**Hand-over after customer visit: mini camera quadcopter with prop guards**

The customer supplies finished camera toys to a large toy manufacturer and wants a palm-sized quadcopter for beginners who fly in living rooms and calm gardens. They need 100,000 a year. Supply terms are reopened every year, so drive motors and battery cells must be ordinary trade sizes that can change source.

What they need:

- Fits within 200 x 170 x 55 mm with the camera at any angle. At most 160 g ready to fly.
- Hovers 12 minutes on a charge, from a 3.7 V battery, at a mean 26 W.
- A 1080p front camera, tilted from the handset at least 80° up and 80° down from level, and from level to either end within 1.5 s.
- Holds its place hands-off indoors, where there is no satellite signal.
- Walls and furniture must not reach the blades from the side. A 2 N press on top of the guards must not bring them into a turning blade.
- The battery changes without tools, releases at 10 N or less, cannot go in upside down, and charges outside the aircraft from a 5 V USB-C lead. No bare cell in the user's hands.
- A broken propeller is replaced without opening the body. A small screwdriver is allowed.
- It works with the manufacturer's 2.4 GHz handset and sends its picture to a phone over 5 GHz Wi-Fi.
- Dry use only.

We would build it ourselves, as a plastics moulder with an assembly hall. Our toolroom allows no more than two slides in a mould. Assembly is by hand with electric screwdrivers, so pieces should go in along straight lines and locate themselves.

## Design

## What the air and the cell demand

At the 160 g limit each rotor lifts 40 gf in hover. I expect about 140 g, or 35 gf. The energy target is 26 W x 0.2 h = 5.2 Wh, so a 3.7 V cell needs at least 1.4 Ah. I take a 1,500 mAh pouch cell (5.55 Wh, 31 g).

The other cases are a sideways bump, a 2 N press on the guard, and rotor vibration up to 20,800 rpm, or 347 turns a second.

## Fitting four rotors into 200 x 170 mm

Each rotor runs in a fixed duct with a light cage on top. The fuselage lies between the left and right pairs. Along the aircraft, two throats need 8 mm between them and about 12 mm for the outer walls, so the length is twice the throat plus 20 mm.

| Choice | Taken | Alternative | Why it loses |
|---|---|---|---|
| Propeller | 62 mm in a 65 mm throat: 150 mm long | 76 mm in a 79 mm throat | 2 x 79 + 20 = 178 mm, over 170 |
| | | 51 mm | 62/51 = 1.22 times the ideal hover power |
| Duct | hollow, in two mouldings | one solid ring | up to 5.9 mm thick: heavy, and it sinks |
| Rotor drive | brushless, direct | brushed, geared | brushes and gears wear |
| Tilt drive | servo and 1:1 gears | pushrod | at 80° its lever is down to cos 80° = 17% |
| | | servo on the tilt axis | its 17 mm case does not fit a 6.6 mm cheek |
| Holding place | camera looking down | satellite receiver | no signal indoors |
| Battery | closed module in a guided bay | pouch on a flying lead | leaves a bare cell in the hand |

The rotors stand 103 mm apart across and 73 mm along. About 1.7 mm remains between blade tip and duct.

## Rotors, and the struts that carry them

I estimate hover at 15,300 rpm on 2.7 mN·m. That is 2.7 mN·m x 1,602 rad/s = 4.3 W at each shaft, and about 28 W electrical for all four.

| Axis | Needs | Has |
|---|---|---|
| Rotor, hover | 2.7 mN·m | 1203 motor: 4 rated, 6.7 peak |
| Rotor, full throttle | 2.7 x 1.8 = 4.9 mN·m | peak only, in bursts |
| Camera tilt | about 2 mN·m of pad drag, plus a little imbalance | servo: 8 rated, 18 peak at the drum |

Full thrust is about 0.6 N a rotor, light work for two 1.5 x 4 x 2 ball bearings. Stiffness is the harder matter. Each motor cup hangs on two struts 1.6 x 2.2 mm and one cable channel. The struts deepen at both ends, which should put the motor's rocking at about 390 Hz, above the 347 Hz of top speed. This must be tested.

The four-blade propeller grips the 1.5 mm shaft with a 1.45 mm bore, which centres it. Two M1.4 screws drive it, under a dome that pulls off.

## Cages that come off by hand

One guard covers two ducts. Turned end for end, the same moulding fits the other side. Its bars are 1.5 mm wide and 2 mm deep, and 3.9 mm stays free over the hub dome. Six hooks snap into the duct rims. Their barbs slope at the back, so the guard pulls off again. I choose polycarbonate because bars and hooks must bend without cracking.

## A camera that turns about its own cable

A drum 19.6 mm across turns on two 5 mm trunnions between the cheeks. The servo stands behind it, 17 mm away, and drives it through two 34-tooth gears of module 0.5. At the servo's 20 mN·m stall the teeth carry 20/8.5 = 2.4 N. The camera's cable leaves through the hollow right trunnion, so it only twists. A foam pad behind the drum takes up the play.

## A battery that is safe in the hand

Cell, charger, protection and USB-C socket share one closed case, which slides in from the tail onto a 30 A blade connector. Full throttle draws about 18 A, and the cell gives 1.5 x 25 = 37.5 A. The latch is a tongue 12 x 1.8 mm outside the closed floor, so pressing it cannot touch the pouch. It should free at 4 to 6 N. Bevels on the case's lower edges meet wedges at the bay's mouth, which refuse it upside down.

## Materials and moulds

At 100,000 a year every shaped plastic piece is injection moulded.

| Pieces | Material | Process | What it asks of the shape |
|---|---|---|---|
| Frame, upper shell, belly cover | ABS | moulded | walls near 1.1 mm, draft near 1°; two slides in the shell, for the vents' windows |
| Guards | PC | moulded | parting follows the domes |
| Propellers, two hands | PA6 | moulded | one mould for each hand |
| Hub domes | TPE | moulded | stretches 0.2 mm over the shaft |
| Drum halves, bezel, vents, button, panel | ABS | moulded | drum split on the tilt axis; one slide in its front half, for the gear's screw |
| Light window | milky PC | moulded | flange for glue |
| Tilt gears | acetal on PA6 | moulded | unlike plastics run dry |
| Battery tray and lid | ABS | moulded, ultrasonically welded | 0.3 mm melting ridge; one slide over the latch |
| Lens ring | aluminium 5052 | stamped | flat, 0.3 mm |
| Lens window, pads | PC sheet, EPDM, foam | die cut | flat |
| Three circuit boards | FR4 | etched and populated | |

Motors, servo, both cameras, cell, connectors, grommets and screws are bought.

## Boards and leads

The main board, with the flight sensors and four speed controllers, floats on four silicone grommets over the battery. The video board hangs under the back, with the power key and status light. Three leads run from each motor in its open channel, through the duct wall, to a keyed plug. The battery leads loop round the main board's front edge at 5.7 mm radius, so they hardly stiffen its mounting.

## Building and mending it

1. Screw the motors into the frame and press in their leads. Fit the main board.
2. Drop in the centred servo, then the closed camera drum with its lens level. Screw on the servo's gear.
3. Push in the battery plug and screw on the belly cover with its camera.
4. Fit out the upper shell, plug in its cables, lower it, and drive 22 screws from below.
5. Fit propellers, domes and guards, then slide in the battery.

For a new propeller, pull off the guard and dome and undo two screws. Four screws free the belly cover, apart from its camera's lead.

## Check against the customer's list

| Target | Verdict |
|---|---|
| 200 x 170 x 55 mm | Met: 180 x 151 x 46 level; about 153 long and 49 high with the camera part-tilted |
| 160 g | About 140 g estimated; to be weighed |
| 26 W | Missed: about 28 W for the motors alone, 30 W in all |
| 12 minutes | Missed: 5.55 Wh / 30 W = 11 minutes to empty, about 10 usable |
| Tilt 80° each way in 1.5 s | Met: 90° each way, either end in 1.0 s at 90°/s |
| 1080p picture, handset and Wi-Fi links | Provided for; range to be tested |
| Holds place indoors | To be tested |
| Blades shielded from the side | Met by the ducts: with the guards' rims they stand from 20 to 29 mm above the ground, and the blades turn between about 22 and 28 mm |
| 2 N on the guard | About 2.3 N estimated at the ring's longest span; to be tested |
| Battery change and charging | Keying and closed case met: the wedges pass only edges bevelled 2.2 mm, and upside down the case offers 0.5 mm; the welded case covers the cell. No tools: met, a finger frees the latch. USB-C provided for; latch force to be tested against 10 N, and so is the pull of the blade connector, which the 4 to 6 N leaves out |
| Propeller change | Met: guard and dome pull off, two screws come out from above, and the body stays closed |
| Trade sizes | Met: 1203 motor, 102655 cell |
| Dry use only | Met: nothing is sealed, and dry use does not need it |
| Two slides at most | Met: two in the upper shell, one each in the drum's front half and the battery tray |
| Straight, self-locating assembly | Missed in part: the servo's gear goes in by two moves, as the duct leaves it no room to come straight from the side. The vents do come so: their flange lies outside the shell, where one inside would cost them two moves as well. The barometer's foam, the cell's tape, the thermistor and the pads of drum, servo and camera have nothing to locate them, and need moulded marks or a jig |
| 100,000 a year | Moulds suit it; assembly time not costed |

Weak spots I accept:

- Thrust is only about 1.4 times the weight on a nearly spent cell.
- The servo has no travel beyond the drum's 180°, so it must be centred at assembly.
- Sixty screws an aircraft is much handwork.

One I do not accept: a finger fits through the cage's openings, the largest of which pass about 20 mm. It keeps furniture out, not fingers. The guards need closer bars, and the ducts need bars below, between the struts, until a child's finger cannot reach a blade; their cost in weight and thrust has to be worked out.

The propeller must grow to 70 mm in a 73 mm throat, which still fits, at 2 x 73 + 20 = 166 mm long and 103 - 65 + 2 x 73 + 12 = 196 mm wide. At best that gives 28 x 62/70 + 2 = 27 W and 5.55 Wh / 27 W = 12 minutes to empty, so a larger trade cell is needed too, sized with its added weight.

Nor do I accept that the lens bezel stands 0.7 mm ahead of the guards when level, and about 3 mm when part-tilted, so it meets a flat wall first. The ducts for the larger propeller must cure this: they reach 166/2 = 83 mm ahead of the middle, and the bezel 78 mm if the camera stays where it is.

Open points, not yet in the model that follows:

- Finger protection, propeller and cell hold up its release.
- To ask the customer: may mean power exceed 26 W if it hovers 12 minutes?
- To ask the assembly hall: may the servo's gear keep its two moves?

design.py (build123d, millimetres) builds the pieces and their assembly, and ends with product, the parts list, where each made piece names the folder of its shop programs. Its other words: bodies: what moves as one, the first standing still; joins: how the copies of a body hold; joints: a tree, each at 0 in the pose drawn; after: joints that move first; holds_by: the pair that keeps a setting, or hand, or load; couples: gears, screws, belts and cables; cables: drawn only; order: each copy with the way it comes from, and how far; show: about six seconds of the product at work; comes_out: pulls right out; limbs: a latch, tab or flap that bends as part of its piece; yearly: how many are made in a year; spec: the ratings, loads, sizes and flows of such a product; drives: what moves each axis; tools: tool points with their payload; balances: it walks, flies, swims or balances. Part 1 of 2:

FILE: design.py
"""Ducted camera quadcopter. x runs to its left, y to its tail, z up."""

import math
from functools import cache

from build123d import *


# ---- Airframe
MOTOR_X, MOTOR_Y = 51.5, 36.5
WALL, DRAFT = 1.1, 1.0
KEEL_Z, THROAT_Z, SEAM_Z, DECK_Z = 20, 23.3, 26.3, 27.7  # frame's underside, inner seam, outer seam, top of the rims
FLOOR_Z = KEEL_Z + WALL
THROAT_R, DUCT_R, LIP = 32.5, 38.4, 1.0
SKIRT = [(34.3, KEEL_Z), (37.8, 22.7), (DUCT_R, SEAM_Z)]  # r, z of the duct's outer wall
SKIRT_INSIDE = [(34.7, 21.6), (37.0, 23.5), (DUCT_R - LIP, SEAM_Z + 0.1)]
MOUTH = [(THROAT_Z - 0.3, THROAT_R, 0), (24.7, 32.8, 0.15), (26.4, 33.6, 0.7), (DECK_Z + 0.2, 35.3, 2.0)]  # z, radius, offset of the bell mouth
LIP_BACK = [(THROAT_Z, THROAT_R + LIP, 0), (SEAM_Z + 0.5, 34.9, 0.8)]
MOUTH_ANGLE = -15  # the way to which the mouth flares most
WEB_X, WEB_FRONT, TAIL_Y, BRIDGE_X = 27, -62.5, 61.5, 68

# ---- Fuselage. Side profile: y, z, and how far each point has moved at x = +-ROOF_X
ROOF_X = 20
ROOF = [(-74.4, 22, 1.6, 0), (-74.3, 28, 1.6, 0), (-74.2, 34, 1.6, 0), (-74, 39.5, 1.6, -0.6), (-72.2, 43.8, 1.6, -1.2), (-66.5, 45.4, 1, -1.2),
        (-57, 46.1, 0, -1.2), (-44, 46.2, 0, -1.2), (-22, 44.7, 0, -1.2), (2, 42.2, 0, -1.2), (28, 39.2, 0, -1.2), (47, 37, -10, -0.4),
        (56.5, 35.9, -14, 0), (60, 34.7, -13, 0), (60.7, 31, -4, 0), (60.9, 27.5, 0, 0), (61.1, 22, 0, 0)]
# y, half width and height of the back's edge, half width at the deck, share of the shoulder
FLANKS = [(-56, 11.6, 45.7, 15.6, 0), (-48, 11.6, 45.7, 16, 0), (-40, 11.6, 45.6, 16.5, 0), (-32, 11.5, 45.1, 17.3, 0.01),
          (-24, 11.4, 44.4, 18.3, 0.05), (-16, 11.2, 43.7, 18.8, 0.2), (-8, 11, 42.9, 19, 0.62), (0, 10.9, 42, 19, 1),
          (8, 10.7, 41.1, 19, 0.6), (16, 10.5, 40.2, 18.9, 0.17), (24, 10.3, 39.3, 18.6, 0.03), (32, 10.1, 38.4, 18.2, 0),
          (40, 9.9, 37.5, 18.1, 0), (48, 9.7, 36.5, 18.1, 0), (56, 9.4, 35.5, 18.3, 0), (64, 9.1, 34.5, 18.5, 0)]
SHOULDER = [(0, 0), (0.15, 0), (0.33, 0.8), (0.5, 5.5), (0.68, 14), (0.85, 25), (1, 37)]  # share of the flank's height, reach
BEVEL_X, BEVEL_Z = 1.6, 1.4
CHEEK_X, CHEEK_BEVEL, CHEEK_DRAFT = 17.9, 1.12, 1.5
CHEEK = [(-70.5, 24), (-70.4, 30), (-70.3, 37), (-70, 40.6), (-66.5, 41.6), (-58, 41.8), (-46, 41.4), (-39, 40.6), (-36, 40.2), (-35.6, 37), (-35.3, 30), (-35.1, 24)]
CHIN = [(-73.9, 28), (-73.8, 25), (-73, 22.4), (-70.6, 20.7), (-67, 19.9), (-63.5, 19.6)]
TOE_Z, TOE_ROOM = 22.3, [(14.8, -71.5), (16.7, -69.3), (16.7, -58), (70, -30), (70, 70)]  # seam under the cheeks; plan of the room above it
SLOT_X, SLOT_Y, SLOT_R, SLOT_DRAFT, SLOT_BLEND = 11.3, -51, 3, 0.7, 0.6
PANEL_X, PANEL_FRONT, PANEL_BACK, PANEL_R, PANEL_T, GAP = 10.2, -47.6, -15.4, 2.6, 1.0, 0.3
BUTTON_Y, BUTTON_W, BUTTON_L, BUTTON_R = -22.9, 8.2, 8.8, 1.3
WINDOW_Y, WINDOW_W, WINDOW_L, WINDOW_R = -43.2, 10.8, 4.6, 1.5
VENT = [(31.6, 29), (44.4, 29), (45, 33.6), (31, 34.9)]  # y, z
VENT_R, VENT_SLOTS, VENT_PITCH = 1.2, 4, 2.8

# ---- Motor mounts; angles are those of the front left duct
CUP_D, CUP_Z, CUP_TOP, PAD_Z = 16.6, 12, 16.7, 14.2
STRUTS, CHANNEL = (0, 240), 120
STRUT_W, STRUT_H, STRUT_Z = 1.6, 2.2, 14.3  # STRUT_Z: line of the underside, at the cup
WAIST_R, CUP_HAUNCH, DUCT_HAUNCH = 22.5, 1.5, 0.9  # a strut deepens toward both ends: the motor rocks at 390 Hz, above its top speed of 347 turns a second
CHANNEL_W, CHANNEL_H, CHANNEL_WALL, OUTLET_W, OUTLET_R = 4.8, 3.0, 0.95, 6.6, 11.2
KEEPERS, KEEPER_GAP = ((14, 1), (29.5, -1)), 1.0  # radius and side of each finger, and the gap that a lead is pressed through

# ---- Blunt thread-forming screws 1.4; each reaches 2 d or more into its boss and ends 0.5 off the floor
PILOT_D, CLEAR_D, HEAD_ROOM, BOSS_D, SEAT_Z, BOSS_Z = 1.1, 1.6, 3.0, 2.9, 22.4, 23.1
DUCT_SCREWS, DUCT_SCREW_R = (0, 48, 242, 312), 35.6
BODY_SCREWS, SPIGOT_TOP = [(21.3, -58), (21.3, 58), (39, 0)], 24.4  # their bosses locate the shell in the frame
BELLY_SCREWS = [(19.2, -20.5), (19.2, 52.5)]

# ---- Guard
SPOKES = (53, 93, 237, 325)
BAR, BAR_H, RIM_H, RING_R, RIM_R = 1.5, 2.0, 1.3, 22.5, 37.1  # the ring bears 2.3 N at its longest span before it meets the blades
DOME, BAR_ROUND = [(0, 35.2), (8, 35.2), (18, 34.5), (26, 33), (32, 30.8)], 0.45  # r, z of its top
BRIDGE_W, SPOKE_BLENDS = 2.4, (1.5, 9, 4.5, 4.5)
HOOKS, HOOK_R, HOOK_W, BARB = (24, 275, 343), 36.1, 3, 0.55
HOOK_ROOM = [(36.9, 24.2), (37.35, 24.8), (37.6, SEAM_Z + 0.1)]  # r, z of the recess in the skirt that a hook springs into
LUGS, LUG_W = (54.5, 63), 3.2
RELIEF, RELIEF_W = [(48, DECK_Z), (48, 28.6), (53, DECK_Z)], 8  # x, z of the room under the bridge for the shell's shoulder

# ---- Motor 1203 and propeller
BELL_D, BELL_Z, BELL_TOP = 14.8, 17.9, 23.4
SHAFT_D, SHAFT_TOP = 1.5, 28
BASE_PCD, BASE_ANGLE, HUB_PCD, MICRO_D = 6.6, CHANNEL + 60, 5, 1.4  # three M1.4 in the base, two in the bell
MICRO_HEAD = 2.5
BASE_TOP, STATOR_D, STATOR_Z, STATOR_H, TEETH, MAGNETS = 16.2, 12, 18.3, 3, 9, 12
BEARINGS_Z = (15.5, 19.3)  # two 681X, 1.5 x 4 x 2
HUB_D, HUB_BORE, HUB_TOP, HUB_SEAT, DOME_TOP = 8.8, 1.45, 26.4, 24.9, 29.3  # the bore grips the shaft, and so centres the propeller
BLADES, BLADE_Z, PITCH, BLADE_ANGLE = 4, 25.05, 40, 70
# radius, chord, sweep, thickness
BLADE = [(3.2, 3.6, 0, 1.2), (6, 5, 0, 1.1), (9.5, 8.2, 0.2, 1), (14, 12, 0.4, 0.9), (18.5, 14, 0.5, 0.9), (23, 13.2, 0.3, 0.85),
         (26.5, 10.6, 0, 0.8), (29, 7.2, -0.3, 0.75), (30.3, 4.2, -0.5, 0.7), (30.9, 1.8, -0.6, 0.7)]
BLADE_EDGE, BLADE_STEEPEST, CAMBER = 0.55, 19, 0.06  # CAMBER: rise of the mean line, as a share of the chord

# ---- Camera; its pieces are built about the tilt axis, looking along -y
TILT_Y, TILT_Z = -62, 32.7
DRUM_R, DRUM_X, DRUM_WALL = 9.8, 10.6, 1.0
BARREL_D, BARREL_Y, SPIGOT_D, SPIGOT_Y = 15.6, -10.2, 14.4, -11.2
BEZEL_D, BEZEL_Y, FACE_Y, GLASS_Y, RING_D, GLASS_D, LENS_D = 17.2, -13.7, -12.9, -12.4, 14.2, 8.4, 7
RING_W, RING_T = 0.6, 0.3
TRUNNION_D, TRUNNION_FLATS, PLAY = 5, 3.6, 0.2
DRUM_SCREWS = [(8.2, 5), (-8.2, -5)]  # x, z
SENSOR_W, SENSOR_Y = 12, -1.6
CAMERA_PAD, CAMERA_SQUEEZE = (10, 3, 1), 0.2  # two rubber pads press the camera module on its seat with about 6 N
MODULE, GEAR_TEETH, GEAR_X, GEAR_W = 0.5, 34, 12.8, 1.8
SERVO_Y = TILT_Y + MODULE * GEAR_TEETH
SERVO_X0, SERVO_X1, SERVO_T, SERVO_SHAFT, SERVO_FLATS = -7.5, 9.5, 8.2, 3.8, 2.8
SERVO_TOP, SHAFT_END, FIT = TILT_Z + SERVO_T / 2, GEAR_X + GEAR_W - 0.2, 0.1  # FIT: play on each side of a bought part in its pocket
SERVO_RIM_Z = 25.7  # top of the servo's pocket, clear under its gear case
SERVO_PAD, SERVO_PAD_X, SERVO_SQUEEZE = (3, 6, 1), 6, 0.2  # the forks press the servo on the floor with about 10 N
DRUM_PAD, PAD_R = (10, 4, 2), 1  # squeezed by a third: it holds the drum against the front of its seats and drags with about 2 mN m

# ---- Boards
MAIN_X, MAIN_FRONT, MAIN_BACK, MAIN_Z, MAIN_T = 15, -34, 50, 25.6, 1.0
MAIN_HOLES, GROMMET_NECK, GROMMET_D, GROMMET_LIP = [(12, -24), (12, 46)], 3, 4.6, 0.85  # the lips are 1.0 when free
SLEEVE_D, SLEEVE_FLANGE = 2, 0.3
WING_X, WING_Y, MOTOR_SOCKET_Y, MOTOR_WAYS = 20.6, 16.5, 8.5, (-3, -1, 3)  # Molex Pico-Lock 2.0, four ways of which three are filled
SUPPLY_X, SUPPLY_Y = 2.5, -27.5
BAROMETER, BAROMETER_FOAM, FOAM_BORE = (-8.5, 39.5), (8, 8, 5), 4  # under the board, out of the light and the draught
SERVO_SOCKET, LINK_SOCKET, RADIO_AERIAL = (-10, MAIN_FRONT), (0, 23), (0, 48.5)
VIDEO_X, VIDEO_FRONT, VIDEO_BACK, VIDEO_Z, VIDEO_T, TONGUE_X, TONGUE_Y = 11.5, -39.5, -1.5, 37.4, 0.8, 4, -46
VIDEO_HOLES = [(8.6, -36), (8.6, -7)]
FLOW_SOCKET, CAMERA_SOCKET, WIFI_Y, SOCKET_H = (0, -36.8), (-5, -30.5), -17.5, 6.3  # SOCKET_H: an upright JST SH socket with its plug in
KEY_TOP = VIDEO_Z + VIDEO_T + 2.1
SPRING_Z, SPRING_T, PEG_Y, PEG_D = 41.3, 1.1, -36, 1.4

# ---- Belly and battery
BELLY_X, BELLY_Z, BELLY_R, BELLY_BACK = 16.9, 4, 3, 61
BELLY = [(-49.5, KEEL_Z + 1), (-45, 10.4), (-22, BELLY_Z)]  # y, z of its front
BAY_Z = BELLY_Z + WALL
FEET = [(11.5, -16), (11.5, 51)]
FLOW_Y, FLOW_Z, FLOW_SCREW_X = -33, 12.5, 7.5
PLUG_X, PLUG_FRONT, PLUG_BACK, PLUG_TOP, POCKET_Z = 7, -20.2, -16.2, 15.4, 11
PIN_X, PIN_Z, PIN_T, PIN_H, PIN_L, FUNNEL = 2.5, 12.2, 0.8, 4, 7.5, 0.6
PACK_X, PACK_FRONT, PACK_BACK, PACK_Z, PACK_SEAM, PACK_TOP, PACK_WALL, PACK_R = 15.3, -15, 68.5, BAY_Z + 0.2, 13, KEEL_Z - 0.25, 1.0, 2.2
PACK_KEY, PACK_PLAY = 2.2, 0.1  # bevel along the pack's lower edges; play at the ribs that guide it
RIDGE_W, RIDGE_H = 0.5, 0.3  # energy director on the lid's rim
GRIP_Y, GRIP_W, GRIP_H = (63, 65.2, 67.4), 1, 1
CHARGER_X, CHARGER_FRONT, CHARGER_BACK, CHARGER_Z, CHARGER_T, USB_Y = 14, -13.8, 3.2, 8.2, 1.0, -5.2
SOCKET_X, SOCKET_FRONT, SOCKET_BACK, SOCKET_TOP, TAIL_SLOT = 5, -13.8, -7.4, 15.4, (1.1, 3.4)
SOCKET_Y = (SOCKET_FRONT + SOCKET_BACK) / 2
CELL_W, CELL_L, CELL_T, CELL_Y, CELL_PLAY, TAB_X, TAB_Y = 26, 55, 10.5, 5.5, 0.4, 7.5, 1.2
TAPE_W, TAPE_L, TAPE_R, TAPE_T = 22, 32, 2, 1.5
# The latch lies outside the closed floor. About 4 N on its tab free it, and the floor stops it under the rib behind the cell.
LATCH_W, LATCH_T, LATCH_Z, LATCH_ROOT, LATCH_GAP, LATCH_STOP, LATCH_SWING = 12, 1.8, 3.2, 44, 1.5, 62.2, 4.4
CATCH_W, CATCH_Y, CATCH_H, TROUGH_Z, TROUGH_FRONT = 8, 59, 1.0, LATCH_Z - 0.2, 38.5
NTC_X, NTC_Z, NTC_PITCH = -11.9, 11, 1.6


def lean(height, draft=DRAFT):
    return height * math.tan(math.radians(draft))


def polar(r, angle, x=0, y=0):
    return x + r * math.cos(math.radians(angle)), y + r * math.sin(math.radians(angle))


def grown(points, by):
    """An open polygon, moved to the left of its way."""
    ways = [(Vector(b) - Vector(a)).normalized() for a, b in zip(points, points[1:])]
    mitres = [(a + b) * (by / (1 + a.dot(b))) for a, b in zip(ways[:1] + ways, ways + ways[-1:])]
    return [(p[0] - m.Y, p[1] + m.X) for p, m in zip(points, mitres)]


def curve(points):
    """A smooth curve inside its control polygon."""
    degree = min(3, len(points) - 1)
    spans = len(points) - degree
    return Edge.make_bspline(points, [0] * degree + list(range(spans + 1)) + [spans] * degree, degree)


def lines(*points):
    return [Edge.make_line(a, b) for a, b in zip(points, points[1:])]


def closed(edge, *corners):
    """The edge, closed by straight lines from its end through the corners."""
    return Wire([edge, *lines(edge @ 1, *corners, edge @ 0)])


def outline(points, r=0):
    """A flat polygon with round corners."""
    face = Face(Wire.make_polygon(points))
    return face.fillet_2d(r, face.vertices()) if r else face


def block(x0, x1, y0, y1, z0, z1, r=0, draft=DRAFT):
    """A block with these sizes at z0, that narrows toward z1."""
    ends = [outline([(x0 + e, y0 + e, z), (x1 - e, y0 + e, z), (x1 - e, y1 - e, z), (x0 + e, y1 - e, z)], r and r - e)
            for z, e in ((z0, 0), (z1, lean(abs(z1 - z0), draft)))]
    return Solid.make_loft([f.outer_wire() for f in ends], ruled=True) if draft else Solid.extrude(ends[0], (0, 0, z1 - z0))


def centred(w, y, l, z0, z1, r=0, draft=0):
    """A block on the aircraft's middle line."""
    return block(-w / 2, w / 2, y - l / 2, y + l / 2, z0, z1, r, draft)


def turned(profile, x=0, y=0):
    """A solid of revolution about an upright axis, from (r, z) points or a wire in the XZ plane."""
    wire = profile if isinstance(profile, Wire) else Wire.make_polygon([(r, 0, z) for r, z in profile])
    return Pos(x, y, 0) * Solid.revolve(Face(wire), 360, Axis.Z)


def post(x, y, z0, z1, d, draft=DRAFT):
    """A pin or hole of diameter d at z1, that widens toward z0."""
    return turned([(0, z0), (d / 2 + lean(abs(z1 - z0), draft), z0), (d / 2, z1), (0, z1)], x, y)


def pilot(x, y, z0, z1):
    """The hole for a tapping screw, with a lead-in at z0 and a blunt point at z1."""
    way, r = math.copysign(1, z1 - z0), PILOT_D / 2
    return turned([(0, z0), (r + 0.15, z0), (r, z0 + 0.2 * way), (r, z1 - 0.3 * way), (r - 0.25, z1), (0, z1)], x, y)


def across(points, x0, x1, r=0):
    """A (y, z) outline, drawn out along x."""
    return Solid.extrude(outline([(x0, y, z) for y, z in points], r), (x1 - x0, 0, 0))


def along(points, y0, y1, r=0):
    """An (x, z) outline, drawn out along y."""
    return Solid.extrude(outline([(x, y0, z) for x, z in points], r), (0, y1 - y0, 0))


def rod_x(y, z, x0, x1, d):
    return Solid.make_cylinder(d / 2, x1 - x0, Plane((x0, y, z), z_dir=(1, 0, 0)))


def to_y(shape):
    """Lays a feature that was built along z along y; its y becomes -z."""
    return shape.rotate(Axis.X, -90)


def spun(shape, angle):
    return shape.rotate(Axis.Z, angle)


def both(*shapes):
    """Features of the left side, and those of the right."""
    return [s for shape in shapes for s in (shape, shape.mirror(Plane.YZ))]


def pairs(points):
    return [(side * x, y) for x, y in points for side in (1, -1)]


def edge(half):
    """An outline, from the points of its left half."""
    return half + [(-x, y) for x, y in reversed(half)]


def each_duct(*shapes):
    """Features built about the front left rotor's axis, in all four ducts."""
    front = [Pos(MOTOR_X, -MOTOR_Y, 0) * s for s in shapes]
    return both(*front, *(s.mirror(Plane.XZ) for s in front))


SHELL_SCREWS = pairs([(x, end * y) for x, y in (polar(DUCT_SCREW_R, a, MOTOR_X, -MOTOR_Y) for a in DUCT_SCREWS) for end in (1, -1)] + BODY_SCREWS)


# ---- Sculpted bodies; "wall" gives the same body that much smaller


@cache
def sky(wall=0.0):
    """All that lies outside the crowned back, from the nose round to the tail."""
    sections = []
    for side in (-1, 0, 1):
        x = side * ROOF_X
        line = [(x, y, z) for y, z in grown([(y + dy * abs(side), z + dz * abs(side)) for y, z, dy, dz in ROOF], -wall)]
        sections.append(closed(curve(line), (x, 70, 21), (x, 70, 56), (x, -85, 56), (x, -85, 21)))
    return Solid.make_loft(sections)


@cache
def flanks(wall=0.0):
    """The fuselage's sides, with the bevel along its back and the shoulders that run out between the ducts."""
    sections = []
    for y, edge, top, foot, share in FLANKS:
        x0, z0 = edge + BEVEL_X, top - BEVEL_Z
        side = [(x0 + (foot - x0) * t + share * reach, z0 + (DECK_Z - 0.5 - z0) * t) for t, reach in SHOULDER]
        line = grown([(edge - BEVEL_X, top + BEVEL_Z), *side], -wall)
        left, right = ([(s * x, y, z) for x, z in line] for s in (1, -1))
        low = [(p[-1][0] + math.copysign(0.1, p[-1][0]), y, SEAM_Z - 2) for p in (left, right)]
        sections.append(Wire([curve(left[1:]), *lines(left[-1], *low, right[-1]), curve(right[:0:-1]), *lines(right[1], right[0], left[0], left[1])]))
    return Solid.make_loft(sections)


@cache
def cheeks(wall=0.0):
    """The nose: flat cheeks with a broad bevel all round."""
    sections = []
    for side, inward in ((-1, 0), (-1, 8), (1, 8), (1, 0)):
        line = grown(CHEEK, inward * CHEEK_BEVEL - 0.4 * wall)
        sections.append(closed(curve([(side * (CHEEK_X - wall - inward - lean(z - SEAM_Z, CHEEK_DRAFT)), y, z) for y, z in line])))
    return Solid.make_loft(sections, ruled=True)


def slot(wall, z1, past=1.0):
    """The gap between the cheeks; it widens from the seam toward z1."""
    grow = wall - lean(past, SLOT_DRAFT)
    return block(-SLOT_X - grow, SLOT_X + grow, -90, SLOT_Y + grow, SEAM_Z - math.copysign(past, z1 - SEAM_Z), z1, SLOT_R + grow, -SLOT_DRAFT)


@cache
def canopy(wall=0.0):
    """Fuselage, shoulders and nose, above the seam."""
    return flanks(wall) + cheeks(wall) - sky(wall)


def slotted_canopy():
    """The canopy with the camera's slot, whose edge is rounded over the back and down the cheeks."""
    body = canopy() - slot(0, 50, 5)
    mouth = [e for e in body.edges() if (e @ 0.5).Z > TILT_Z + DRUM_R / 2 and all(abs(v.X) < SLOT_X + 0.3 and v.Y < SLOT_Y + 0.3 for v in e.vertices())]
    return body.fillet(SLOT_BLEND, mouth)


def toes():
    """Ahead of the webs the upper shell's cheeks reach down to TOE_Z."""
    return block(-ROOF_X, ROOF_X, -80, WEB_FRONT - 0.05, SEAM_Z, TOE_Z)


def nose_room(wall):
    """The room under the canopy, kept back in the cheeks so that a core draws out past their rounded toes."""
    ends = [grown(edge(TOE_ROOM)[-1:] + edge(TOE_ROOM) + TOE_ROOM[:1], lean(z - TOE_Z, 0.6) + wall - WALL)[1:-1] for z in (TOE_Z - 1, 50)]
    keep = Solid.make_loft([Wire.make_polygon([(x, y, z) for x, y in points]) for points, z in zip(ends, (TOE_Z - 1, 50))], ruled=True)
    return (canopy(wall) + centred(40, -70, 20, TOE_Z - 0.5, SEAM_Z + 0.5)) & keep


def rings(rows, ruled=False):
    """A loft through circles (z, radius, offset toward the mouth's flare)."""
    return Solid.make_loft([Wire.make_circle(r, Plane((*polar(e, MOUTH_ANGLE), z), x_dir=(*polar(1, 75), 0), z_dir=(0, 0, 1))) for z, r, e in rows], ruled)


def panel_prism(more, draft=0):
    return block(-PANEL_X - more, PANEL_X + more, PANEL_FRONT - more, PANEL_BACK + more, 40, 48, PANEL_R + more, draft)


def button_prism(more, z0=40):
    return centred(BUTTON_W + 2 * more, BUTTON_Y, BUTTON_L + 2 * more, z0, 48, BUTTON_R + more)


def window_prism(more, z0=40):
    return centred(WINDOW_W + 2 * more, WINDOW_Y, WINDOW_L + 2 * more, z0, 48, WINDOW_R + more)


def vent_prism(more, x0=9, x1=24):
    return across(grown(VENT[-1:] + VENT + VENT[:1], -more)[1:-1], x0, x1, VENT_R + more)


def bearing_arch(x0, x1):
    """The opening in a cheek's inner wall: the upper half of the trunnion's seat, and room for the frame's tongue."""
    gate = across([(TILT_Y - 4.2, TOE_Z - 1), (TILT_Y + 4.2, TOE_Z - 1), (TILT_Y + 4.1, TILT_Z), (TILT_Y - 4.1, TILT_Z)], x0, x1)
    return gate + rod_x(TILT_Y, TILT_Z, x0, x1, TRUNNION_D + PLAY)


@cache
def make_upper_shell():
    with BuildPart() as shell:
        # Deck: the four rims and the webs that tie them to the fuselage
        with BuildSketch(Plane.XY.offset(SEAM_Z)) as plan:
            with GridLocations(2 * MOTOR_X, 2 * MOTOR_Y, 2, 2):
                Circle(DUCT_R)
            with Locations((0, (WEB_FRONT + TAIL_Y) / 2)):
                Rectangle(2 * WEB_X, TAIL_Y - WEB_FRONT)
            Rectangle(2 * BRIDGE_X, MOTOR_Y)
            fillet([v for v in plan.vertices() if abs(v.X) < WEB_X], 5)
        extrude(amount=DECK_Z - SEAM_Z)
        add([slotted_canopy() & centred(130, 0, 170, SEAM_Z, 50), (tub() & toes()) - slot(0, 15)])
        blends = [closed(curve([(CHEEK_X - 0.6, y, DECK_Z + h), (CHEEK_X + 0.3, y, DECK_Z + 0.2 * h), (CHEEK_X + w, y, DECK_Z - 0.1)]), (CHEEK_X - 0.6, y, DECK_Z - 0.1))
                  for y, h, w in ((WEB_FRONT + 0.2, 0.5, 4.5), (WEB_FRONT + 1.6, 2.8, 5), (WEB_FRONT + 12, 0.6, 1.4))]
        add(both(Solid.make_loft(blends, ruled=True)))
        # Room inside, less the walls of the slot and the floor of the panel's recess
        room = nose_room(WALL) - slot(WALL, 50, 5) - (panel_prism(GAP + 0.7) & sky(2 * PANEL_T))
        add(room - each_duct(rings([(SEAM_Z - 3, 36.1, 2), (36, 36.5, 2)])), mode=Mode.SUBTRACT)
        # Bell mouths, with a boss for each screw
        add(each_duct(rings(LIP_BACK)))
        ties = [spun(block(THROAT_R + 0.5, DUCT_SCREW_R, -1, 1, SEAM_Z + 0.3, THROAT_Z), a) for a in DUCT_SCREWS]
        add(each_duct(*ties) + [post(x, y, SEAM_Z + 0.3 if y else DECK_Z + 1.5, BOSS_Z, BOSS_D) for x, y in SHELL_SCREWS])
        z, r, e = MOUTH[-1]
        add(each_duct(rings(MOUTH) + rings([(z, r, e), (z + 6, r + 0.15, e)])), mode=Mode.SUBTRACT)
        add([pilot(x, y, BOSS_Z, SEAM_Z + 0.1) for x, y in SHELL_SCREWS], mode=Mode.SUBTRACT)
        # Camera slot and trunnion seats
        add(slot(0, 50), mode=Mode.SUBTRACT)
        add(bearing_arch(-SLOT_X - 1.6, SLOT_X + 1.6), mode=Mode.SUBTRACT)
        # Forks that hold the servo's top, bosses for the video board, peg for the button's spring
        half, seat = SERVO_T / 2 + FIT, SERVO_TOP + SERVO_PAD[2] - SERVO_SQUEEZE
        notch = across(edge([(half + 0.3, SERVO_TOP - 1.8), (half, SERVO_TOP - 0.6), (half, seat)]), 0, 9).moved(Pos(0, SERVO_Y))
        add(both(block(5.8, 7.1, SLOT_Y + 0.6, SERVO_Y + half + 1.1, 45.3, SERVO_TOP - 1.4, draft=0.6) - notch))
        add([post(x, y, 46, VIDEO_Z + VIDEO_T, BOSS_D + 0.2) - sky(1.5 if y < PANEL_BACK else 0.6) for x, y in pairs(VIDEO_HOLES)])
        add([pilot(x, y, VIDEO_Z + VIDEO_T, VIDEO_Z + 4.5) for x, y in pairs(VIDEO_HOLES)], mode=Mode.SUBTRACT)
        add([post(0, PEG_Y, 44.2, SPRING_Z + SPRING_T, BOSS_D), post(0, PEG_Y, SPRING_Z + SPRING_T, SPRING_Z - 0.4, PEG_D, 0)])
        # Panel recess, button, window and vents
        add(panel_prism(GAP) & sky(PANEL_T + 0.05), mode=Mode.SUBTRACT)
        add([button_prism(GAP, 41.5), window_prism(GAP, 42.5), *both(vent_prism(0))], mode=Mode.SUBTRACT)
        # Slits for the guard's hooks, and windows under its bridge
        add(each_duct(*(spun(block(HOOK_R - 0.05, HOOK_R + 1.5, -HOOK_W / 2 - 1, HOOK_W / 2 + 1, SEAM_Z - 0.2, DECK_Z + 1, draft=0), a) for a in HOOKS)), mode=Mode.SUBTRACT)
        add(both(*(block(x - LUG_W / 2, x + LUG_W / 2, -6, 6, SEAM_Z - 0.6, DECK_Z + 1, draft=0) for x in LUGS)), mode=Mode.SUBTRACT)
    return shell.part


def strut_z(r):
    """Height of a strut's underside."""
    return STRUT_Z + (KEEL_Z - STRUT_Z) * (r - CUP_D / 2) / (THROAT_R - CUP_D / 2)


def strut(r0, r1, low, high, width, angle):
    return spun(along([(r0, strut_z(r0) + low), (r1, strut_z(r1) + low), (r1, strut_z(r1) + high), (r0, strut_z(r0) + high)], -width / 2, width / 2), angle)


def skirt(profile):
    return turned(closed(curve([(r, 0, z) for r, z in profile]), (0, 0, profile[-1][1]), (0, 0, profile[0][1])))


@cache
def tub(wall=0.0):
    """The frame's middle, its bridges and the chin under the cheeks."""
    top, low = SEAM_Z + (0.1 if wall else 0), KEEL_Z + wall
    sections = []
    for side, inward in ((-1, 0), (-1, 8), (1, 8), (1, 0)):
        line = [(CHIN[0][0] + 3.4 - inward * CHEEK_BEVEL + 0.4 * wall + lean(SEAM_Z - z, 4), z) for z in (28, 18)]
        x = [side * (CHEEK_X - wall - inward - lean(SEAM_Z - z, 4)) for z in (28, 18)]
        sections.append(Wire.make_polygon([(x[0], *line[0]), (x[1], *line[1]), (x[1], -55, 18), (x[0], -55, 28)]))
    keel = [(-ROOF_X, y, z) for y, z in grown(CHIN, wall)]
    chin = Solid.make_loft(sections, ruled=True) & Solid.extrude(Face(closed(curve(keel), (-ROOF_X, -50, keel[-1][2]), (-ROOF_X, -50, 28))), (2 * ROOF_X, 0, 0))
    middle = block(-WEB_X, WEB_X, WEB_FRONT + wall, TAIL_Y - wall, top, low, draft=3)
    x1, x0 = BRIDGE_X - 1.4 * wall, BRIDGE_X - 7 - wall
    wings = along([(-x1, top), (-x0, low), (x0, low), (x1, top)], -MOTOR_Y / 2, MOTOR_Y / 2)
    return (chin & centred(60, -65, 30, low, top)) + middle + wings


@cache
def make_frame():
    with BuildPart() as frame:
        add([tub(), *each_duct(skirt(SKIRT))])
        pod = [(0, SEAT_Z - 0.5), (1.2, SEAT_Z - 0.5), (2.3, THROAT_Z - 0.3), (2.4, SEAM_Z - 0.6), (0, SEAM_Z - 0.6)]
        add(each_duct(*(turned(pod, *polar(DUCT_SCREW_R, a)) for a in DUCT_SCREWS)))
        room = tub(WALL) + each_duct(skirt(SKIRT_INSIDE))
        add(room - slot(WALL, 15) - each_duct(post(0, 0, 19, THROAT_Z, 2 * (THROAT_R + LIP))), mode=Mode.SUBTRACT)
        add(each_duct(post(0, 0, THROAT_Z + 0.1, 18, 2 * THROAT_R - 0.08, 0.6)), mode=Mode.SUBTRACT)
        add([slot(0, 15), toes()], mode=Mode.SUBTRACT)
        # Seats of the shell's screws
        add(each_duct(*(spun(along([(THROAT_R + 0.5, 21), (34.6, 21), (36.6, THROAT_Z), (THROAT_R + 0.5, THROAT_Z)], -2.4, 2.4), a) for a in DUCT_SCREWS)))
        add([post(x, y, KEEL_Z + 0.5, SPIGOT_TOP, HEAD_ROOM + 2) for x, y in pairs(BODY_SCREWS)])
        add([post(x, y, SPIGOT_TOP + 0.1, SPIGOT_TOP - 0.35, BOSS_D + 0.2, 45) for x, y in pairs(BODY_SCREWS)], mode=Mode.SUBTRACT)
        add(each_duct(*(spun(hook_recess(), a) for a in HOOKS)), mode=Mode.SUBTRACT)
        with Locations(*SHELL_SCREWS):
            add([post(0, 0, 19, SEAT_Z, HEAD_ROOM), post(0, 0, SEAT_Z, THROAT_Z, CLEAR_D, 0), post(0, 0, SEAM_Z + 1, BOSS_Z, BOSS_D + 0.2)], mode=Mode.SUBTRACT)
        add(each_duct(motor_mount()))
        half = CHANNEL_W / 2 - CHANNEL_WALL
        add(each_duct(strut(OUTLET_R - 1.5, THROAT_R + 0.4, WALL, 6, 2 * half, CHANNEL) - keepers(),
                      spun(block(THROAT_R, THROAT_R + 3, -half, half, FLOOR_Z + 0.1, THROAT_Z + 1, draft=0), CHANNEL)), mode=Mode.SUBTRACT)
        # Tongues with the lower halves of the trunnions' seats
        add(both(block(SLOT_X + 0.07, SLOT_X + 1.3, TILT_Y - 4.05, TILT_Y + 4.05, FLOOR_Z - 0.2, TILT_Z - 0.05, draft=0.6)))
        add(rod_x(TILT_Y, TILT_Z, -15, 15, TRUNNION_D + PLAY), mode=Mode.SUBTRACT)
        # Servo pocket, board posts, belly bosses, and ways for cables and air
        x0, x1, y0, y1 = SERVO_X0 - FIT, SERVO_X1 + FIT, SERVO_Y - SERVO_T / 2 - FIT, SERVO_Y + SERVO_T / 2 + FIT
        add(block(x0 - 1.2, x1 + 1.2, SLOT_Y + 0.6, y1 + 1.2, KEEL_Z + 0.5, SERVO_RIM_Z))
        add(block(x0, x1, y0, y1, FLOOR_Z, SEAM_Z, draft=-0.6), mode=Mode.SUBTRACT)
        add([post(x, y, KEEL_Z + 0.5, MAIN_Z - GROMMET_LIP, GROMMET_D - 1) for x, y in pairs(MAIN_HOLES)])
        add([pilot(x, y, MAIN_Z - GROMMET_LIP, KEEL_Z + 0.9) for x, y in pairs(MAIN_HOLES)], mode=Mode.SUBTRACT)
        add([post(x, y, KEEL_Z + 0.5, 24.4, BOSS_D + 0.2) for x, y in pairs(BELLY_SCREWS)])
        add([pilot(x, y, KEEL_Z, 23.5) for x, y in pairs(BELLY_SCREWS)], mode=Mode.SUBTRACT)
        add(both(block(BELLY_X - WALL - 1.15, BELLY_X - WALL - 0.15, -42, -24, KEEL_Z + 0.5, KEEL_Z - 1.5, draft=0)))
        add([centred(2 * PLUG_X + 2, -32, 12.5, 19, 22, 1.5), *(centred(16, y, 5, 19, 22, 2) for y in (-8, 2, 12, 22, 32))], mode=Mode.SUBTRACT)
        add(plug_pocket())
    return frame.part


def hook_recess():
    (r0, z0), (r1, z1) = HOOK_ROOM[0], HOOK_ROOM[-1]
    return along([*HOOK_ROOM, (r0 - 0.5, z1), (r0 - 0.5, z0)], -HOOK_W / 2 - 0.5, HOOK_W / 2 + 0.5)


def plug_pocket():
    """Two cheeks under the floor take the ends of the battery plug, and the belly keeps it in"""
    x, y0, y1, seat = PLUG_X + FIT, PLUG_FRONT - FIT, PLUG_BACK + FIT, PLUG_TOP + 2 * FIT
    with BuildPart() as pocket:
        add(block(-x - 1.15, x + 1.15, y0 - 1.15, PACK_FRONT - 0.05, KEEL_Z + 0.5, POCKET_Z, draft=0.6))
        add([block(-x, x, y0, y1, seat, POCKET_Z - 1, draft=-0.6), block(0.8 - x, x - 0.8, y0 + 0.05, y1 - 0.05, KEEL_Z, seat, draft=-0.5),
             block(-x, x, y0, y1, POCKET_Z + 0.7, POCKET_Z - 0.1, draft=-30), block(2 - x, x - 2, y0 - 2, y1 + 2, KEEL_Z, POCKET_Z - 1, draft=-0.6)], mode=Mode.SUBTRACT)
    return pocket.part


def at_keepers(length, low, high, past, short=0.0):
    """A block at each keeper, from past inside one wall of the channel to short of the gap by the other wall."""
    half = CHANNEL_W / 2 - CHANNEL_WALL
    width, middle = 2 * half - KEEPER_GAP + past - short, (KEEPER_GAP + past + short) / 2
    return [Pos(*polar(side * middle, CHANNEL + 90)) * strut(r - length / 2, r + length / 2, low, high, width, CHANNEL) for r, side in KEEPERS]


def keepers():
    """Fingers from alternate walls, that keep the leads down."""
    return at_keepers(1.4, CHANNEL_H - 0.9, CHANNEL_H + 1, 0.5)


@cache
def motor_mount():
    """A motor's cup on its two struts and its cable channel."""
    r = CUP_D / 2
    with BuildPart() as mount:
        add(turned([(0, CUP_Z), (r - 0.9, CUP_Z), (r - 0.2, CUP_Z + 0.7), (r, STRUT_Z + 0.5), (r - 0.05, CUP_TOP), (0, CUP_TOP)]))
        side = [(r - 0.8, -CUP_HAUNCH), (WAIST_R, 0), (THROAT_R + 0.5, 0), (THROAT_R + 0.5, STRUT_H + DUCT_HAUNCH), (WAIST_R, STRUT_H), (r - 0.8, STRUT_H)]
        add([spun(along([(x, strut_z(x) + z) for x, z in side], -STRUT_W / 2, STRUT_W / 2), a) for a in STRUTS])
        add([strut(r - 1, THROAT_R + 0.5, 0, CHANNEL_H, CHANNEL_W, CHANNEL), strut(r - 1.3, OUTLET_R, 0, CHANNEL_H, OUTLET_W, CHANNEL)])
        add(strut(r - 2, OUTLET_R - CHANNEL_WALL, WALL, 6, OUTLET_W - 2 * CHANNEL_WALL, CHANNEL), mode=Mode.SUBTRACT)
        add(post(0, 0, CUP_TOP + 1, PAD_Z, CUP_D - 2.1), mode=Mode.SUBTRACT)
        add(at_keepers(1.8, -1, WALL + 0.2, 0, -0.15), mode=Mode.SUBTRACT)
        with PolarLocations(BASE_PCD / 2, 3, BASE_ANGLE):
            add([post(0, 0, CUP_Z, PAD_Z - WALL, 2.9, 0), post(0, 0, CUP_Z, PAD_Z, CLEAR_D, 0)], mode=Mode.SUBTRACT)
    return mount.part


def guard_dome():
    """The shell that the guard's bars are cut from."""
    top = curve([(r, 0, z) for r, z in (*DOME, *((r, DECK_Z + RIM_H) for r in (RIM_R, DUCT_R + 1, DUCT_R + 4)))])
    under = curve([*((r, 0, z - BAR_H) for r, z in DOME), (RIM_R, 0, DECK_Z)])
    return turned(Wire([top, *lines(top @ 1, (DUCT_R + 4, 0, DECK_Z), under @ 1), under, *lines(under @ 0, top @ 0)]))


def guard_openings():
    """The windows between one duct's bars, with their corners rounded."""
    with BuildSketch() as gaps:
        Circle(RIM_R + 0.05)
        Polygon((0, 0), *(polar(70, a) for a in (SPOKES[1], 165, SPOKES[2])), align=None)
        add(Face(Wire.make_circle(RING_R + BAR / 2), [Wire.make_circle(RING_R - BAR / 2)]), mode=Mode.SUBTRACT)
        add([spun(outline([(0, -BAR / 2), (80, -BAR / 2), (80, BAR / 2), (0, BAR / 2)]), a) for a in SPOKES], mode=Mode.SUBTRACT)
        add(outline([(-1.5, MOTOR_Y - BRIDGE_W / 2), (30, MOTOR_Y - BRIDGE_W / 2), (30, 45), (-1.5, 45)]), mode=Mode.SUBTRACT)
        Circle(BAR / 2, mode=Mode.SUBTRACT)
    openings = []
    for face in gaps.faces():
        angle = math.degrees(math.atan2(face.center().Y, face.center().X)) % 360
        blend = SPOKE_BLENDS[sum(a < angle for a in SPOKES) - 1]
        for near, far, r in ((0, 5, blend), (RING_R - 1, RING_R + 1, 1.2), (MOTOR_Y - 3, RIM_R + 0.1, 1.0)):
            corners = [v for v in face.vertices() if near < Vector(v).length < far and not (far > RIM_R and abs(v.Y - MOTOR_Y + BRIDGE_W / 2) < 0.01 and not -3 < v.X < 0)]
            face = face.fillet_2d(r, corners) if corners else face
        openings.append(face)
    return openings


def hook():
    """A hook that hangs from the guard's rim, with its barb toward the rotor. The rim springs outward to let it through its slit; the barb's back slopes, so that it pulls out again."""
    top, catch = DECK_Z + RIM_H - 0.1, SEAM_Z - 0.02
    side = [(HOOK_R, top), (HOOK_R, catch), (HOOK_R - BARB, catch - 0.25), (HOOK_R - BARB, catch - 0.5), (HOOK_R + 0.05, catch - 1.35), (HOOK_R + 0.55, catch - 1.35),
            (HOOK_R + 0.85, catch), (HOOK_R + 0.9, DECK_Z), (RIM_R + 0.5, DECK_Z), (RIM_R + 0.5, top)]
    return along(side, -HOOK_W / 2, HOOK_W / 2)


def shoulder_relief():
    return along(RELIEF, -RELIEF_W / 2, RELIEF_W / 2)


@cache
def make_guard():
    """The left guard; turned end for end it is the right one."""
    with BuildPart() as cage:
        with BuildSketch(Plane.XY.offset(SEAM_Z)):
            Circle(DUCT_R + 0.1)
            with Locations((0, MOTOR_Y)):
                Rectangle(BRIDGE_X - MOTOR_X - 0.5, 2 * BRIDGE_W, align=(Align.MIN, Align.CENTER))
                Rectangle(100, 10, align=(Align.CENTER, Align.MIN), mode=Mode.SUBTRACT)
            add(guard_openings(), mode=Mode.SUBTRACT)
        extrude(amount=12)
        add(guard_dome(), mode=Mode.INTERSECT)
        top = cage.faces().sort_by(SortBy.AREA)[-1]
        fillet([e for e in top.edges() if e.bounding_box().min.Y < MOTOR_Y - 0.01], BAR_ROUND)
        add([spun(hook(), a) for a in HOOKS])
    with BuildPart() as guard:
        with Locations((MOTOR_X, -MOTOR_Y)):
            add(cage.part)
        mirror(about=Plane.XZ)
        add(shoulder_relief(), mode=Mode.SUBTRACT)
        add([block(x - LUG_W / 2 + 0.15, x + LUG_W / 2 - 0.15, -0.5, 0.5, DECK_Z + 0.9, SEAM_Z - 0.4, draft=0) for x in LUGS])
    return guard.part


def blade_lines(hand, wider=0.0):
    """The mean line of each section of a blade along +x: (radius, thickness, leading edge, middle, trailing edge); it rises half way to its middle point. hand 1 turns clockwise."""
    rows = []
    for r, chord, sweep, thick in BLADE:
        slope = min(PITCH / (2 * math.pi * r), math.tan(math.radians(BLADE_STEEPEST)))
        rows.append((r, thick, *(Vector(r, hand * (sweep + t * (chord / 2 + wider)), BLADE_Z - BELL_TOP - t * (chord / 2 + wider) * slope + 2 * CAMBER * chord * (t == 0)) for t in (-1, 0, 1))))
    return rows


def blade(hand):
    sections = []
    for r, thick, lead, middle, trail in blade_lines(hand):
        edge, belly = Vector(0, 0, BLADE_EDGE / 2), Vector(0, 0, thick - BLADE_EDGE / 2)
        top, under = [lead + edge, middle + belly, trail + edge], [trail - edge, middle - belly, lead - edge]
        sections.append(Wire([curve(top), *lines(top[-1], under[0]), curve(under), *lines(under[-1], top[0])]))
    return Solid.make_loft(sections)


def propeller(hand):
    """Four blades on a hub that stands on z = 0."""
    with BuildPart() as prop:
        Cylinder(HUB_D / 2, HUB_TOP - BELL_TOP, align=(Align.CENTER, Align.CENTER, Align.MIN))
        with PolarLocations(0, BLADES):
            add(blade(hand))
        Hole(HUB_BORE / 2)
        with PolarLocations(HUB_PCD / 2, 2, 45):
            add([post(0, 0, 0, 4, MICRO_D + 0.1, 0), post(0, 0, 4, HUB_SEAT - BELL_TOP, MICRO_HEAD + 0.15, 0)], mode=Mode.SUBTRACT)
    return prop.part


@cache
def make_propeller_cw():
    return propeller(1)


@cache
def make_propeller_ccw():
    return propeller(-1)


def make_hub_dome():
    """Hard TPE, stretched 0.2 over the shaft's end; it pulls off to bare the propeller's screws."""
    r, high, bore = HUB_D / 2, DOME_TOP - HUB_TOP, SHAFT_D / 2 - 0.1
    crown = curve([(r, 0, 0), (r - 0.05, 0, 0.55 * high), (0.62 * r, 0, 0.97 * high), (0.6, 0, high)])
    with BuildPart() as dome:
        add(turned(closed(crown, (0.45, 0, high - 0.15), (0, 0, high - 0.15), (0, 0, 1.7), (bore, 0, 1.7), (bore, 0, 0.2), (bore + 0.2, 0, 0))))
    return dome.part

# ---- The bought motor, in its parts; z = 0 is the floor


def make_motor_base():
    with BuildPart() as base:
        add(turned([(1.7, PAD_Z), (6.9, PAD_Z), (6.9, BASE_TOP), (2.5, BASE_TOP), (2.5, STATOR_Z + STATOR_H), (2, STATOR_Z + STATOR_H), (2, BEARINGS_Z[1]),
                    (1.7, BEARINGS_Z[1]), (1.7, BEARINGS_Z[0] + 2), (2, BEARINGS_Z[0] + 2), (2, PAD_Z + 0.2)]))
        add(post(0, 0, PAD_Z, PAD_Z + 1, 4, 0), mode=Mode.SUBTRACT)
        with PolarLocations(BASE_PCD / 2, 3, 60):
            add(post(0, 0, PAD_Z, BASE_TOP, MICRO_D, 0), mode=Mode.SUBTRACT)
    return base.part


def make_motor_core():
    with BuildPart() as core:
        with BuildSketch(Plane.XY.offset(STATOR_Z)):
            Circle(STATOR_D / 2)
            Circle(STATOR_D / 2 - 0.45, mode=Mode.SUBTRACT)
            with PolarLocations(STATOR_D / 2, TEETH, 180 / TEETH):
                Rectangle(2, 0.9, mode=Mode.SUBTRACT)
            with PolarLocations(4.3, TEETH):
                Rectangle(3, 1)
            Circle(3.2)
            Circle(2.5, mode=Mode.SUBTRACT)
        extrude(amount=STATOR_H)
    return core.part


def make_motor_winding():
    """Nine coils and the ring of wire that links them."""
    with BuildPart() as winding:
        coil = across([(-1.2, BASE_TOP + 0.9), (1.2, BASE_TOP + 0.9), (1.2, STATOR_Z + STATOR_H + 0.7), (-1.2, STATOR_Z + STATOR_H + 0.7)], 3.6, 5.4, 0.7)
        with PolarLocations(0, TEETH):
            add(coil - block(3, 6, -0.5, 0.5, STATOR_Z, STATOR_Z + STATOR_H, draft=0))
            add(block(4.6, 6.7, -0.9, 0.9, BASE_TOP + 0.5, BELL_Z - 0.25, 0.6, 0))
        add(turned([(4.2, BASE_TOP + 0.1), (5.2, BASE_TOP + 0.1), (5.2, BASE_TOP + 1.1), (4.2, BASE_TOP + 1.1)]))
    return winding.part


def make_motor_bearing():
    with BuildPart() as bearing:
        Cylinder(2, 2, align=(Align.CENTER, Align.CENTER, Align.MIN))
        Hole(SHAFT_D / 2 + 0.015)
    return bearing.part


def make_motor_bell():
    """Bell, magnets, shaft and the collar that keeps it in."""
    r, s, roof, hub = BELL_D / 2, SHAFT_D / 2, BELL_TOP - 1, STATOR_Z + STATOR_H + 0.5
    with BuildPart() as bell:
        add(turned([(0, PAD_Z + 0.4), (s, PAD_Z + 0.4), (s, BEARINGS_Z[0] - 0.5), (1.3, BEARINGS_Z[0] - 0.5), (1.3, BEARINGS_Z[0] - 0.05), (s, BEARINGS_Z[0] - 0.05),
                    (s, hub - 0.45), (1.2, hub - 0.45), (1.2, hub), (3.4, hub), (3.4, roof), (r - 0.5, roof), (r - 0.5, BELL_Z), (r, BELL_Z), (r, BELL_TOP - 0.9), (r - 0.15, BELL_TOP - 0.8),
                    (r - 0.15, BELL_TOP - 0.4), (r - 0.6, BELL_TOP), (s, BELL_TOP), (s, SHAFT_TOP - 0.2), (s - 0.2, SHAFT_TOP), (0, SHAFT_TOP)]))
        with PolarLocations(0, MAGNETS):
            add(block(STATOR_D / 2 + 0.2, r - 0.45, -1.25, 1.25, STATOR_Z - 0.2, STATOR_Z + STATOR_H + 0.2, draft=0))
        with BuildSketch(Plane.XY.offset(roof)):
            with PolarLocations(0, 4):
                SlotArc(Edge.make_circle(5.6, start_angle=22, end_angle=68), 1.6)
        extrude(amount=1, mode=Mode.SUBTRACT)
        with PolarLocations(HUB_PCD / 2, 2, 45):
            add(post(0, 0, hub, BELL_TOP, MICRO_D, 0), mode=Mode.SUBTRACT)
    return bell.part


def make_micro_screw():
    """M1.4 x 3, JCIS 10-70 pan head, type 2."""
    r = MICRO_HEAD / 2
    with BuildPart() as screw:
        add(turned([(0, -3), (0.5, -3), (MICRO_D / 2, -2.8), (MICRO_D / 2, 0), (r, 0), (r, 0.4), (r - 0.15, 0.5), (0, 0.5)]))
        with Locations((0, 0, 0.5)):
            Box(1.2, 0.3, 0.7, mode=Mode.SUBTRACT)
            Box(0.3, 1.2, 0.7, mode=Mode.SUBTRACT)
    return screw.part


def make_tapping_screw(length, flange=0):
    """Type PB: a pan head, and a blunt end that tapers over 0.3."""
    with BuildPart() as screw:
        add(turned([(0, -length), (0.5, -length), (0.7, 0.3 - length), (0.7, 0), (1.3, 0), (1.3, 0.6), (0.95, 1), (0, 1)]))
        if flange:
            Cylinder(flange / 2, 0.4, align=(Align.CENTER, Align.CENTER, Align.MIN))
        with Locations((0, 0, 1)):
            Box(1.5, 0.35, 1.2, mode=Mode.SUBTRACT)
            Box(0.35, 1.5, 1.2, mode=Mode.SUBTRACT)
    return screw.part


# ---- Fittings of the upper shell, built where they sit


def make_top_panel():
    with BuildPart() as panel:
        add(panel_prism(0) & sky(PANEL_T))
        add([sky(), button_prism(GAP), window_prism(GAP)], mode=Mode.SUBTRACT)
    return panel.part


def make_power_button():
    under = 2 * PANEL_T + 0.05
    with BuildPart() as button:
        add(button_prism(0, SPRING_Z) - sky(-0.1))
        add(button_prism(0.9, SPRING_Z) - sky(under))
        # Spring arm, whose eye the video board keeps on its peg, and the stem that presses the key
        add([block(-1.3, 1.3, PEG_Y, BUTTON_Y, SPRING_Z, SPRING_Z + SPRING_T, draft=0), post(0, PEG_Y, SPRING_Z + SPRING_T, VIDEO_Z + VIDEO_T, 3.6)])
        add(post(0, PEG_Y, VIDEO_Z, SPRING_Z + SPRING_T, PEG_D + 0.2, 0), mode=Mode.SUBTRACT)
        add(button_prism(-1.1) - sky(1.1), mode=Mode.SUBTRACT)
        add(post(0, BUTTON_Y, 44, KEY_TOP + 0.3, 1.8))
    return button.part


def make_light_window():
    with BuildPart() as window:
        add(window_prism(0, 42.8) - sky())
        add(centred(WINDOW_W, WINDOW_Y, WINDOW_L + 2.6, 42.8, 48, 0.5) - sky(2 * PANEL_T + 0.03))  # flange
        add(centred(WINDOW_W - 2.4, WINDOW_Y, WINDOW_L - 2.4, 42, 44.6, 0.5), mode=Mode.SUBTRACT)
    return window.part


def vent_slots(x0=9, x1=24):
    """Wavy slots between the slats."""
    middle, low = sum(y for y, z in VENT) / 4, VENT[0][1] + 0.9
    slots = []
    for k in range(VENT_SLOTS):
        y = middle + (k - (VENT_SLOTS - 1) / 2) * VENT_PITCH
        high = VENT[3][1] + (VENT[2][1] - VENT[3][1]) * (y - VENT[3][0]) / (VENT[2][0] - VENT[3][0]) - 1
        wave = [(y + dy, low + (high - low) * t) for dy, t in ((0.3, 0), (0.9, 0.35), (-0.9, 0.65), (-0.3, 1))]
        a, b = ([(x0, y + side * 0.7, z) for y, z in wave] for side in (1, -1))
        slots.append(Solid.extrude(Face(Wire([curve(a), *lines(a[-1], b[-1]), curve(b[::-1]), *lines(b[0], a[0])])), (x1 - x0, 0, 0)))
    return slots


@cache
def make_vent_left():
    with BuildPart() as vent:
        add((vent_prism(0.8) & flanks(-0.8)) - flanks(-0.03))  # flange, outside the shell
        add(vent_prism(-0.1) & flanks(-0.4))
        add([flanks(WALL), *vent_slots()], mode=Mode.SUBTRACT)
    return vent.part


def make_vent_right():
    with BuildPart() as vent:
        add(make_vent_left())
        mirror(about=Plane.YZ, mode=Mode.REPLACE)
    return vent.part


# ---- Camera


def drum(side, wall=0.0):
    """The front (side -1) or back (1) half of the drum, without its trunnions."""
    x, r, past = DRUM_X - wall, DRUM_R - wall, 0.5 * bool(wall)
    edge = 0.5 if wall else 1.2
    body = turned(outline([(0, 0, -x), (r - edge, 0, -x + 0.15), (r, 0, -x + 0.15 + edge), (r, 0, x - 0.15 - edge), (r - edge, 0, x - 0.15), (0, 0, x)]).outer_wire()).rotate(Axis.Y, 90)
    return body & centred(40, side * (10 - past), 20, -20, 20)


def trunnions(side):
    """Half of each thrust collar, and half of the right trunnion, which closes round the cable."""
    pins = [*both(rod_x(0, 0, DRUM_X - 0.8, SLOT_X - PLAY, 7)), rod_x(0, 0, -GEAR_X, -DRUM_X, TRUNNION_D)]
    return [p & centred(40, side * 10, 20, -20, 20) for p in pins]


def cable_bore():
    return rod_x(0, 0, -GEAR_X - 1, 2 - DRUM_X, 2.8)


def gear_pilot():
    return pilot(0, 0, SHAFT_END, SHAFT_END - 3.8).rotate(Axis.Y, 90)


@cache
def make_drum_front():
    with BuildPart() as front:
        add([drum(-1), to_y(post(0, 0, -4, BARREL_Y, BARREL_D)), to_y(post(0, 0, BARREL_Y, SPIGOT_Y, SPIGOT_D, 0))])
        add([drum(-1, DRUM_WALL), to_y(post(0, 0, -3, BARREL_Y + 0.2, BARREL_D - 2.4)), to_y(post(0, 0, -5, SPIGOT_Y - 1, LENS_D + 0.2, 0))], mode=Mode.SUBTRACT)
        add(trunnions(-1))
        add([rod_x(0, 0, SLOT_X - PLAY, GEAR_X, TRUNNION_D), rod_x(0, 0, GEAR_X, SHAFT_END, TRUNNION_D) & centred(40, 0, TRUNNION_FLATS, -5, 5)])
        add([to_y(post(x, -z, -DRUM_R, 0, BOSS_D + 0.1)) & drum(-1, DRUM_WALL / 2) for x, z in DRUM_SCREWS])
        add([cable_bore(), gear_pilot(), *(to_y(pilot(x, -z, 0, -3.8)) for x, z in DRUM_SCREWS)], mode=Mode.SUBTRACT)
    return front.part


@cache
def make_drum_back():
    with BuildPart() as back:
        add(drum(1))
        room = drum(1, DRUM_WALL) - [to_y(post(x, -z, DRUM_R, 0, HEAD_ROOM + 1.9)) - centred(40, -5, 10, -20, 20) for x, z in DRUM_SCREWS]
        add(room, mode=Mode.SUBTRACT)
        add(trunnions(1))
        # Two ribs press the camera module home by its rubber pads, and keep it from turning
        half, seat = SENSOR_W / 2, SENSOR_Y + CAMERA_PAD[2] - CAMERA_SQUEEZE
        for x in (-3.5, 3.5):
            rib = to_y(block(x - 0.7, x + 0.7, -half - 1.4, half + 1.4, DRUM_R, SENSOR_Y - 1, draft=0.6)) & (drum(1, DRUM_WALL / 2) + centred(30, -2, 3.9, -9, 9))
            add(rib - [centred(30, seat - 1.5, 3, -half - 0.1, half + 0.1), to_y(block(-15, 15, -half + 2, half - 2, -3, 7))])
        for x, z in DRUM_SCREWS:
            add([to_y(post(x, -z, DRUM_R, 1.0, HEAD_ROOM - 0.1)), to_y(post(x, -z, 2, -0.1, CLEAR_D, 0))], mode=Mode.SUBTRACT)
        add([cable_bore(), gear_pilot()], mode=Mode.SUBTRACT)
    return back.part


def make_lens_bezel():
    """Built along z, its face toward -z."""
    r = BEZEL_D / 2
    with BuildPart() as bezel:
        add(turned([(SPIGOT_D / 2 + 0.1, BARREL_Y), (r, BARREL_Y), (r - 0.05, BEZEL_Y + 0.5), (r - 0.45, BEZEL_Y), (RING_D / 2 + 0.35, BEZEL_Y), (RING_D / 2 + 0.1, FACE_Y - 0.4),
                    (RING_D / 2 + 0.1, FACE_Y), (GLASS_D / 2 + 0.1, FACE_Y), (GLASS_D / 2 + 0.1, GLASS_Y), (LENS_D / 2 + 0.1, GLASS_Y), (LENS_D / 2 + 0.1, SPIGOT_Y), (SPIGOT_D / 2 + 0.1, SPIGOT_Y)]))
    return bezel.part


def make_lens_window():
    with BuildPart() as window:
        Cylinder(GLASS_D / 2, GLASS_Y - FACE_Y, align=(Align.CENTER, Align.CENTER, Align.MIN))
    return window.part


def make_lens_ring():
    with BuildPart() as ring:
        Cylinder(RING_D / 2, RING_T, align=(Align.CENTER, Align.CENTER, Align.MIN))
        Hole(RING_D / 2 - RING_W)
    return ring.part


def make_camera_module():
    r = LENS_D / 2
    with BuildPart() as module:
        add([centred(SENSOR_W, SENSOR_Y - 0.5, 1, -SENSOR_W / 2, SENSOR_W / 2), centred(8.4, SENSOR_Y - 2.5, 3, -4.2, 4.2)])
        add(to_y(turned([(0, SENSOR_Y - 4), (r + 0.5, SENSOR_Y - 4), (r + 0.5, BARREL_Y + 0.2), (r, BARREL_Y + 0.2), (r, GLASS_Y + 0.3), (r - 0.6, GLASS_Y + 0.3),
                         (1.7, GLASS_Y + 0.9), (1.2, GLASS_Y + 0.5), (0, GLASS_Y + 0.3)])))
    return module.part


def spur_gear(bore, flats):
    """Involute teeth, 20 deg, with 0.1 of backlash; two flats in the bore carry the torque, and a screw clamps it to its shoulder."""
    pitch = MODULE * GEAR_TEETH / 2
    base, tip, root = pitch * math.cos(math.radians(20)), pitch + MODULE, pitch - 1.25 * MODULE
    involute = lambda r: math.degrees(math.sqrt((r / base) ** 2 - 1) - math.acos(base / r))
    half = lambda r: 90 / GEAR_TEETH - math.degrees(0.025 / pitch) + involute(pitch) - involute(max(r, base))
    edges = []
    for k in range(GEAR_TEETH):
        a = 360 * k / GEAR_TEETH
        rise, fall = ([polar(r, a + side * half(r)) for r in (root, pitch, tip)] for side in (-1, 1))
        edges += [Edge.make_three_point_arc(*rise), *lines(rise[-1], fall[-1]), Edge.make_three_point_arc(*fall[::-1]), *lines(fall[0], polar(root, a + 360 / GEAR_TEETH - half(root)))]
    with BuildPart() as gear:
        with BuildSketch():
            add(Face(Wire(edges)))
        extrude(amount=GEAR_W)
        add(post(0, 0, -1, 3, bore + 0.1, 0) & centred(10, 0, flats + 0.1, -1, 3), mode=Mode.SUBTRACT)
    return gear.part


def make_camera_gear():
    return spur_gear(TRUNNION_D, TRUNNION_FLATS)


def make_servo_gear():
    return spur_gear(SERVO_SHAFT, SERVO_FLATS)


def make_servo_case():
    """About its output axis, which is x."""
    with BuildPart() as case:
        add([block(SERVO_X0, SERVO_X1, -SERVO_T / 2, SERVO_T / 2, FLOOR_Z - TILT_Z, SERVO_T / 2, 0.6, 0), rod_x(0, 0, SERVO_X1, GEAR_X - 0.9, 7.4), rod_x(0, -4.8, SERVO_X1, GEAR_X - 1.6, 3.6)])
        add(rod_x(0, 0, SERVO_X1 - 2, GEAR_X, 4.1), mode=Mode.SUBTRACT)
    return case.part
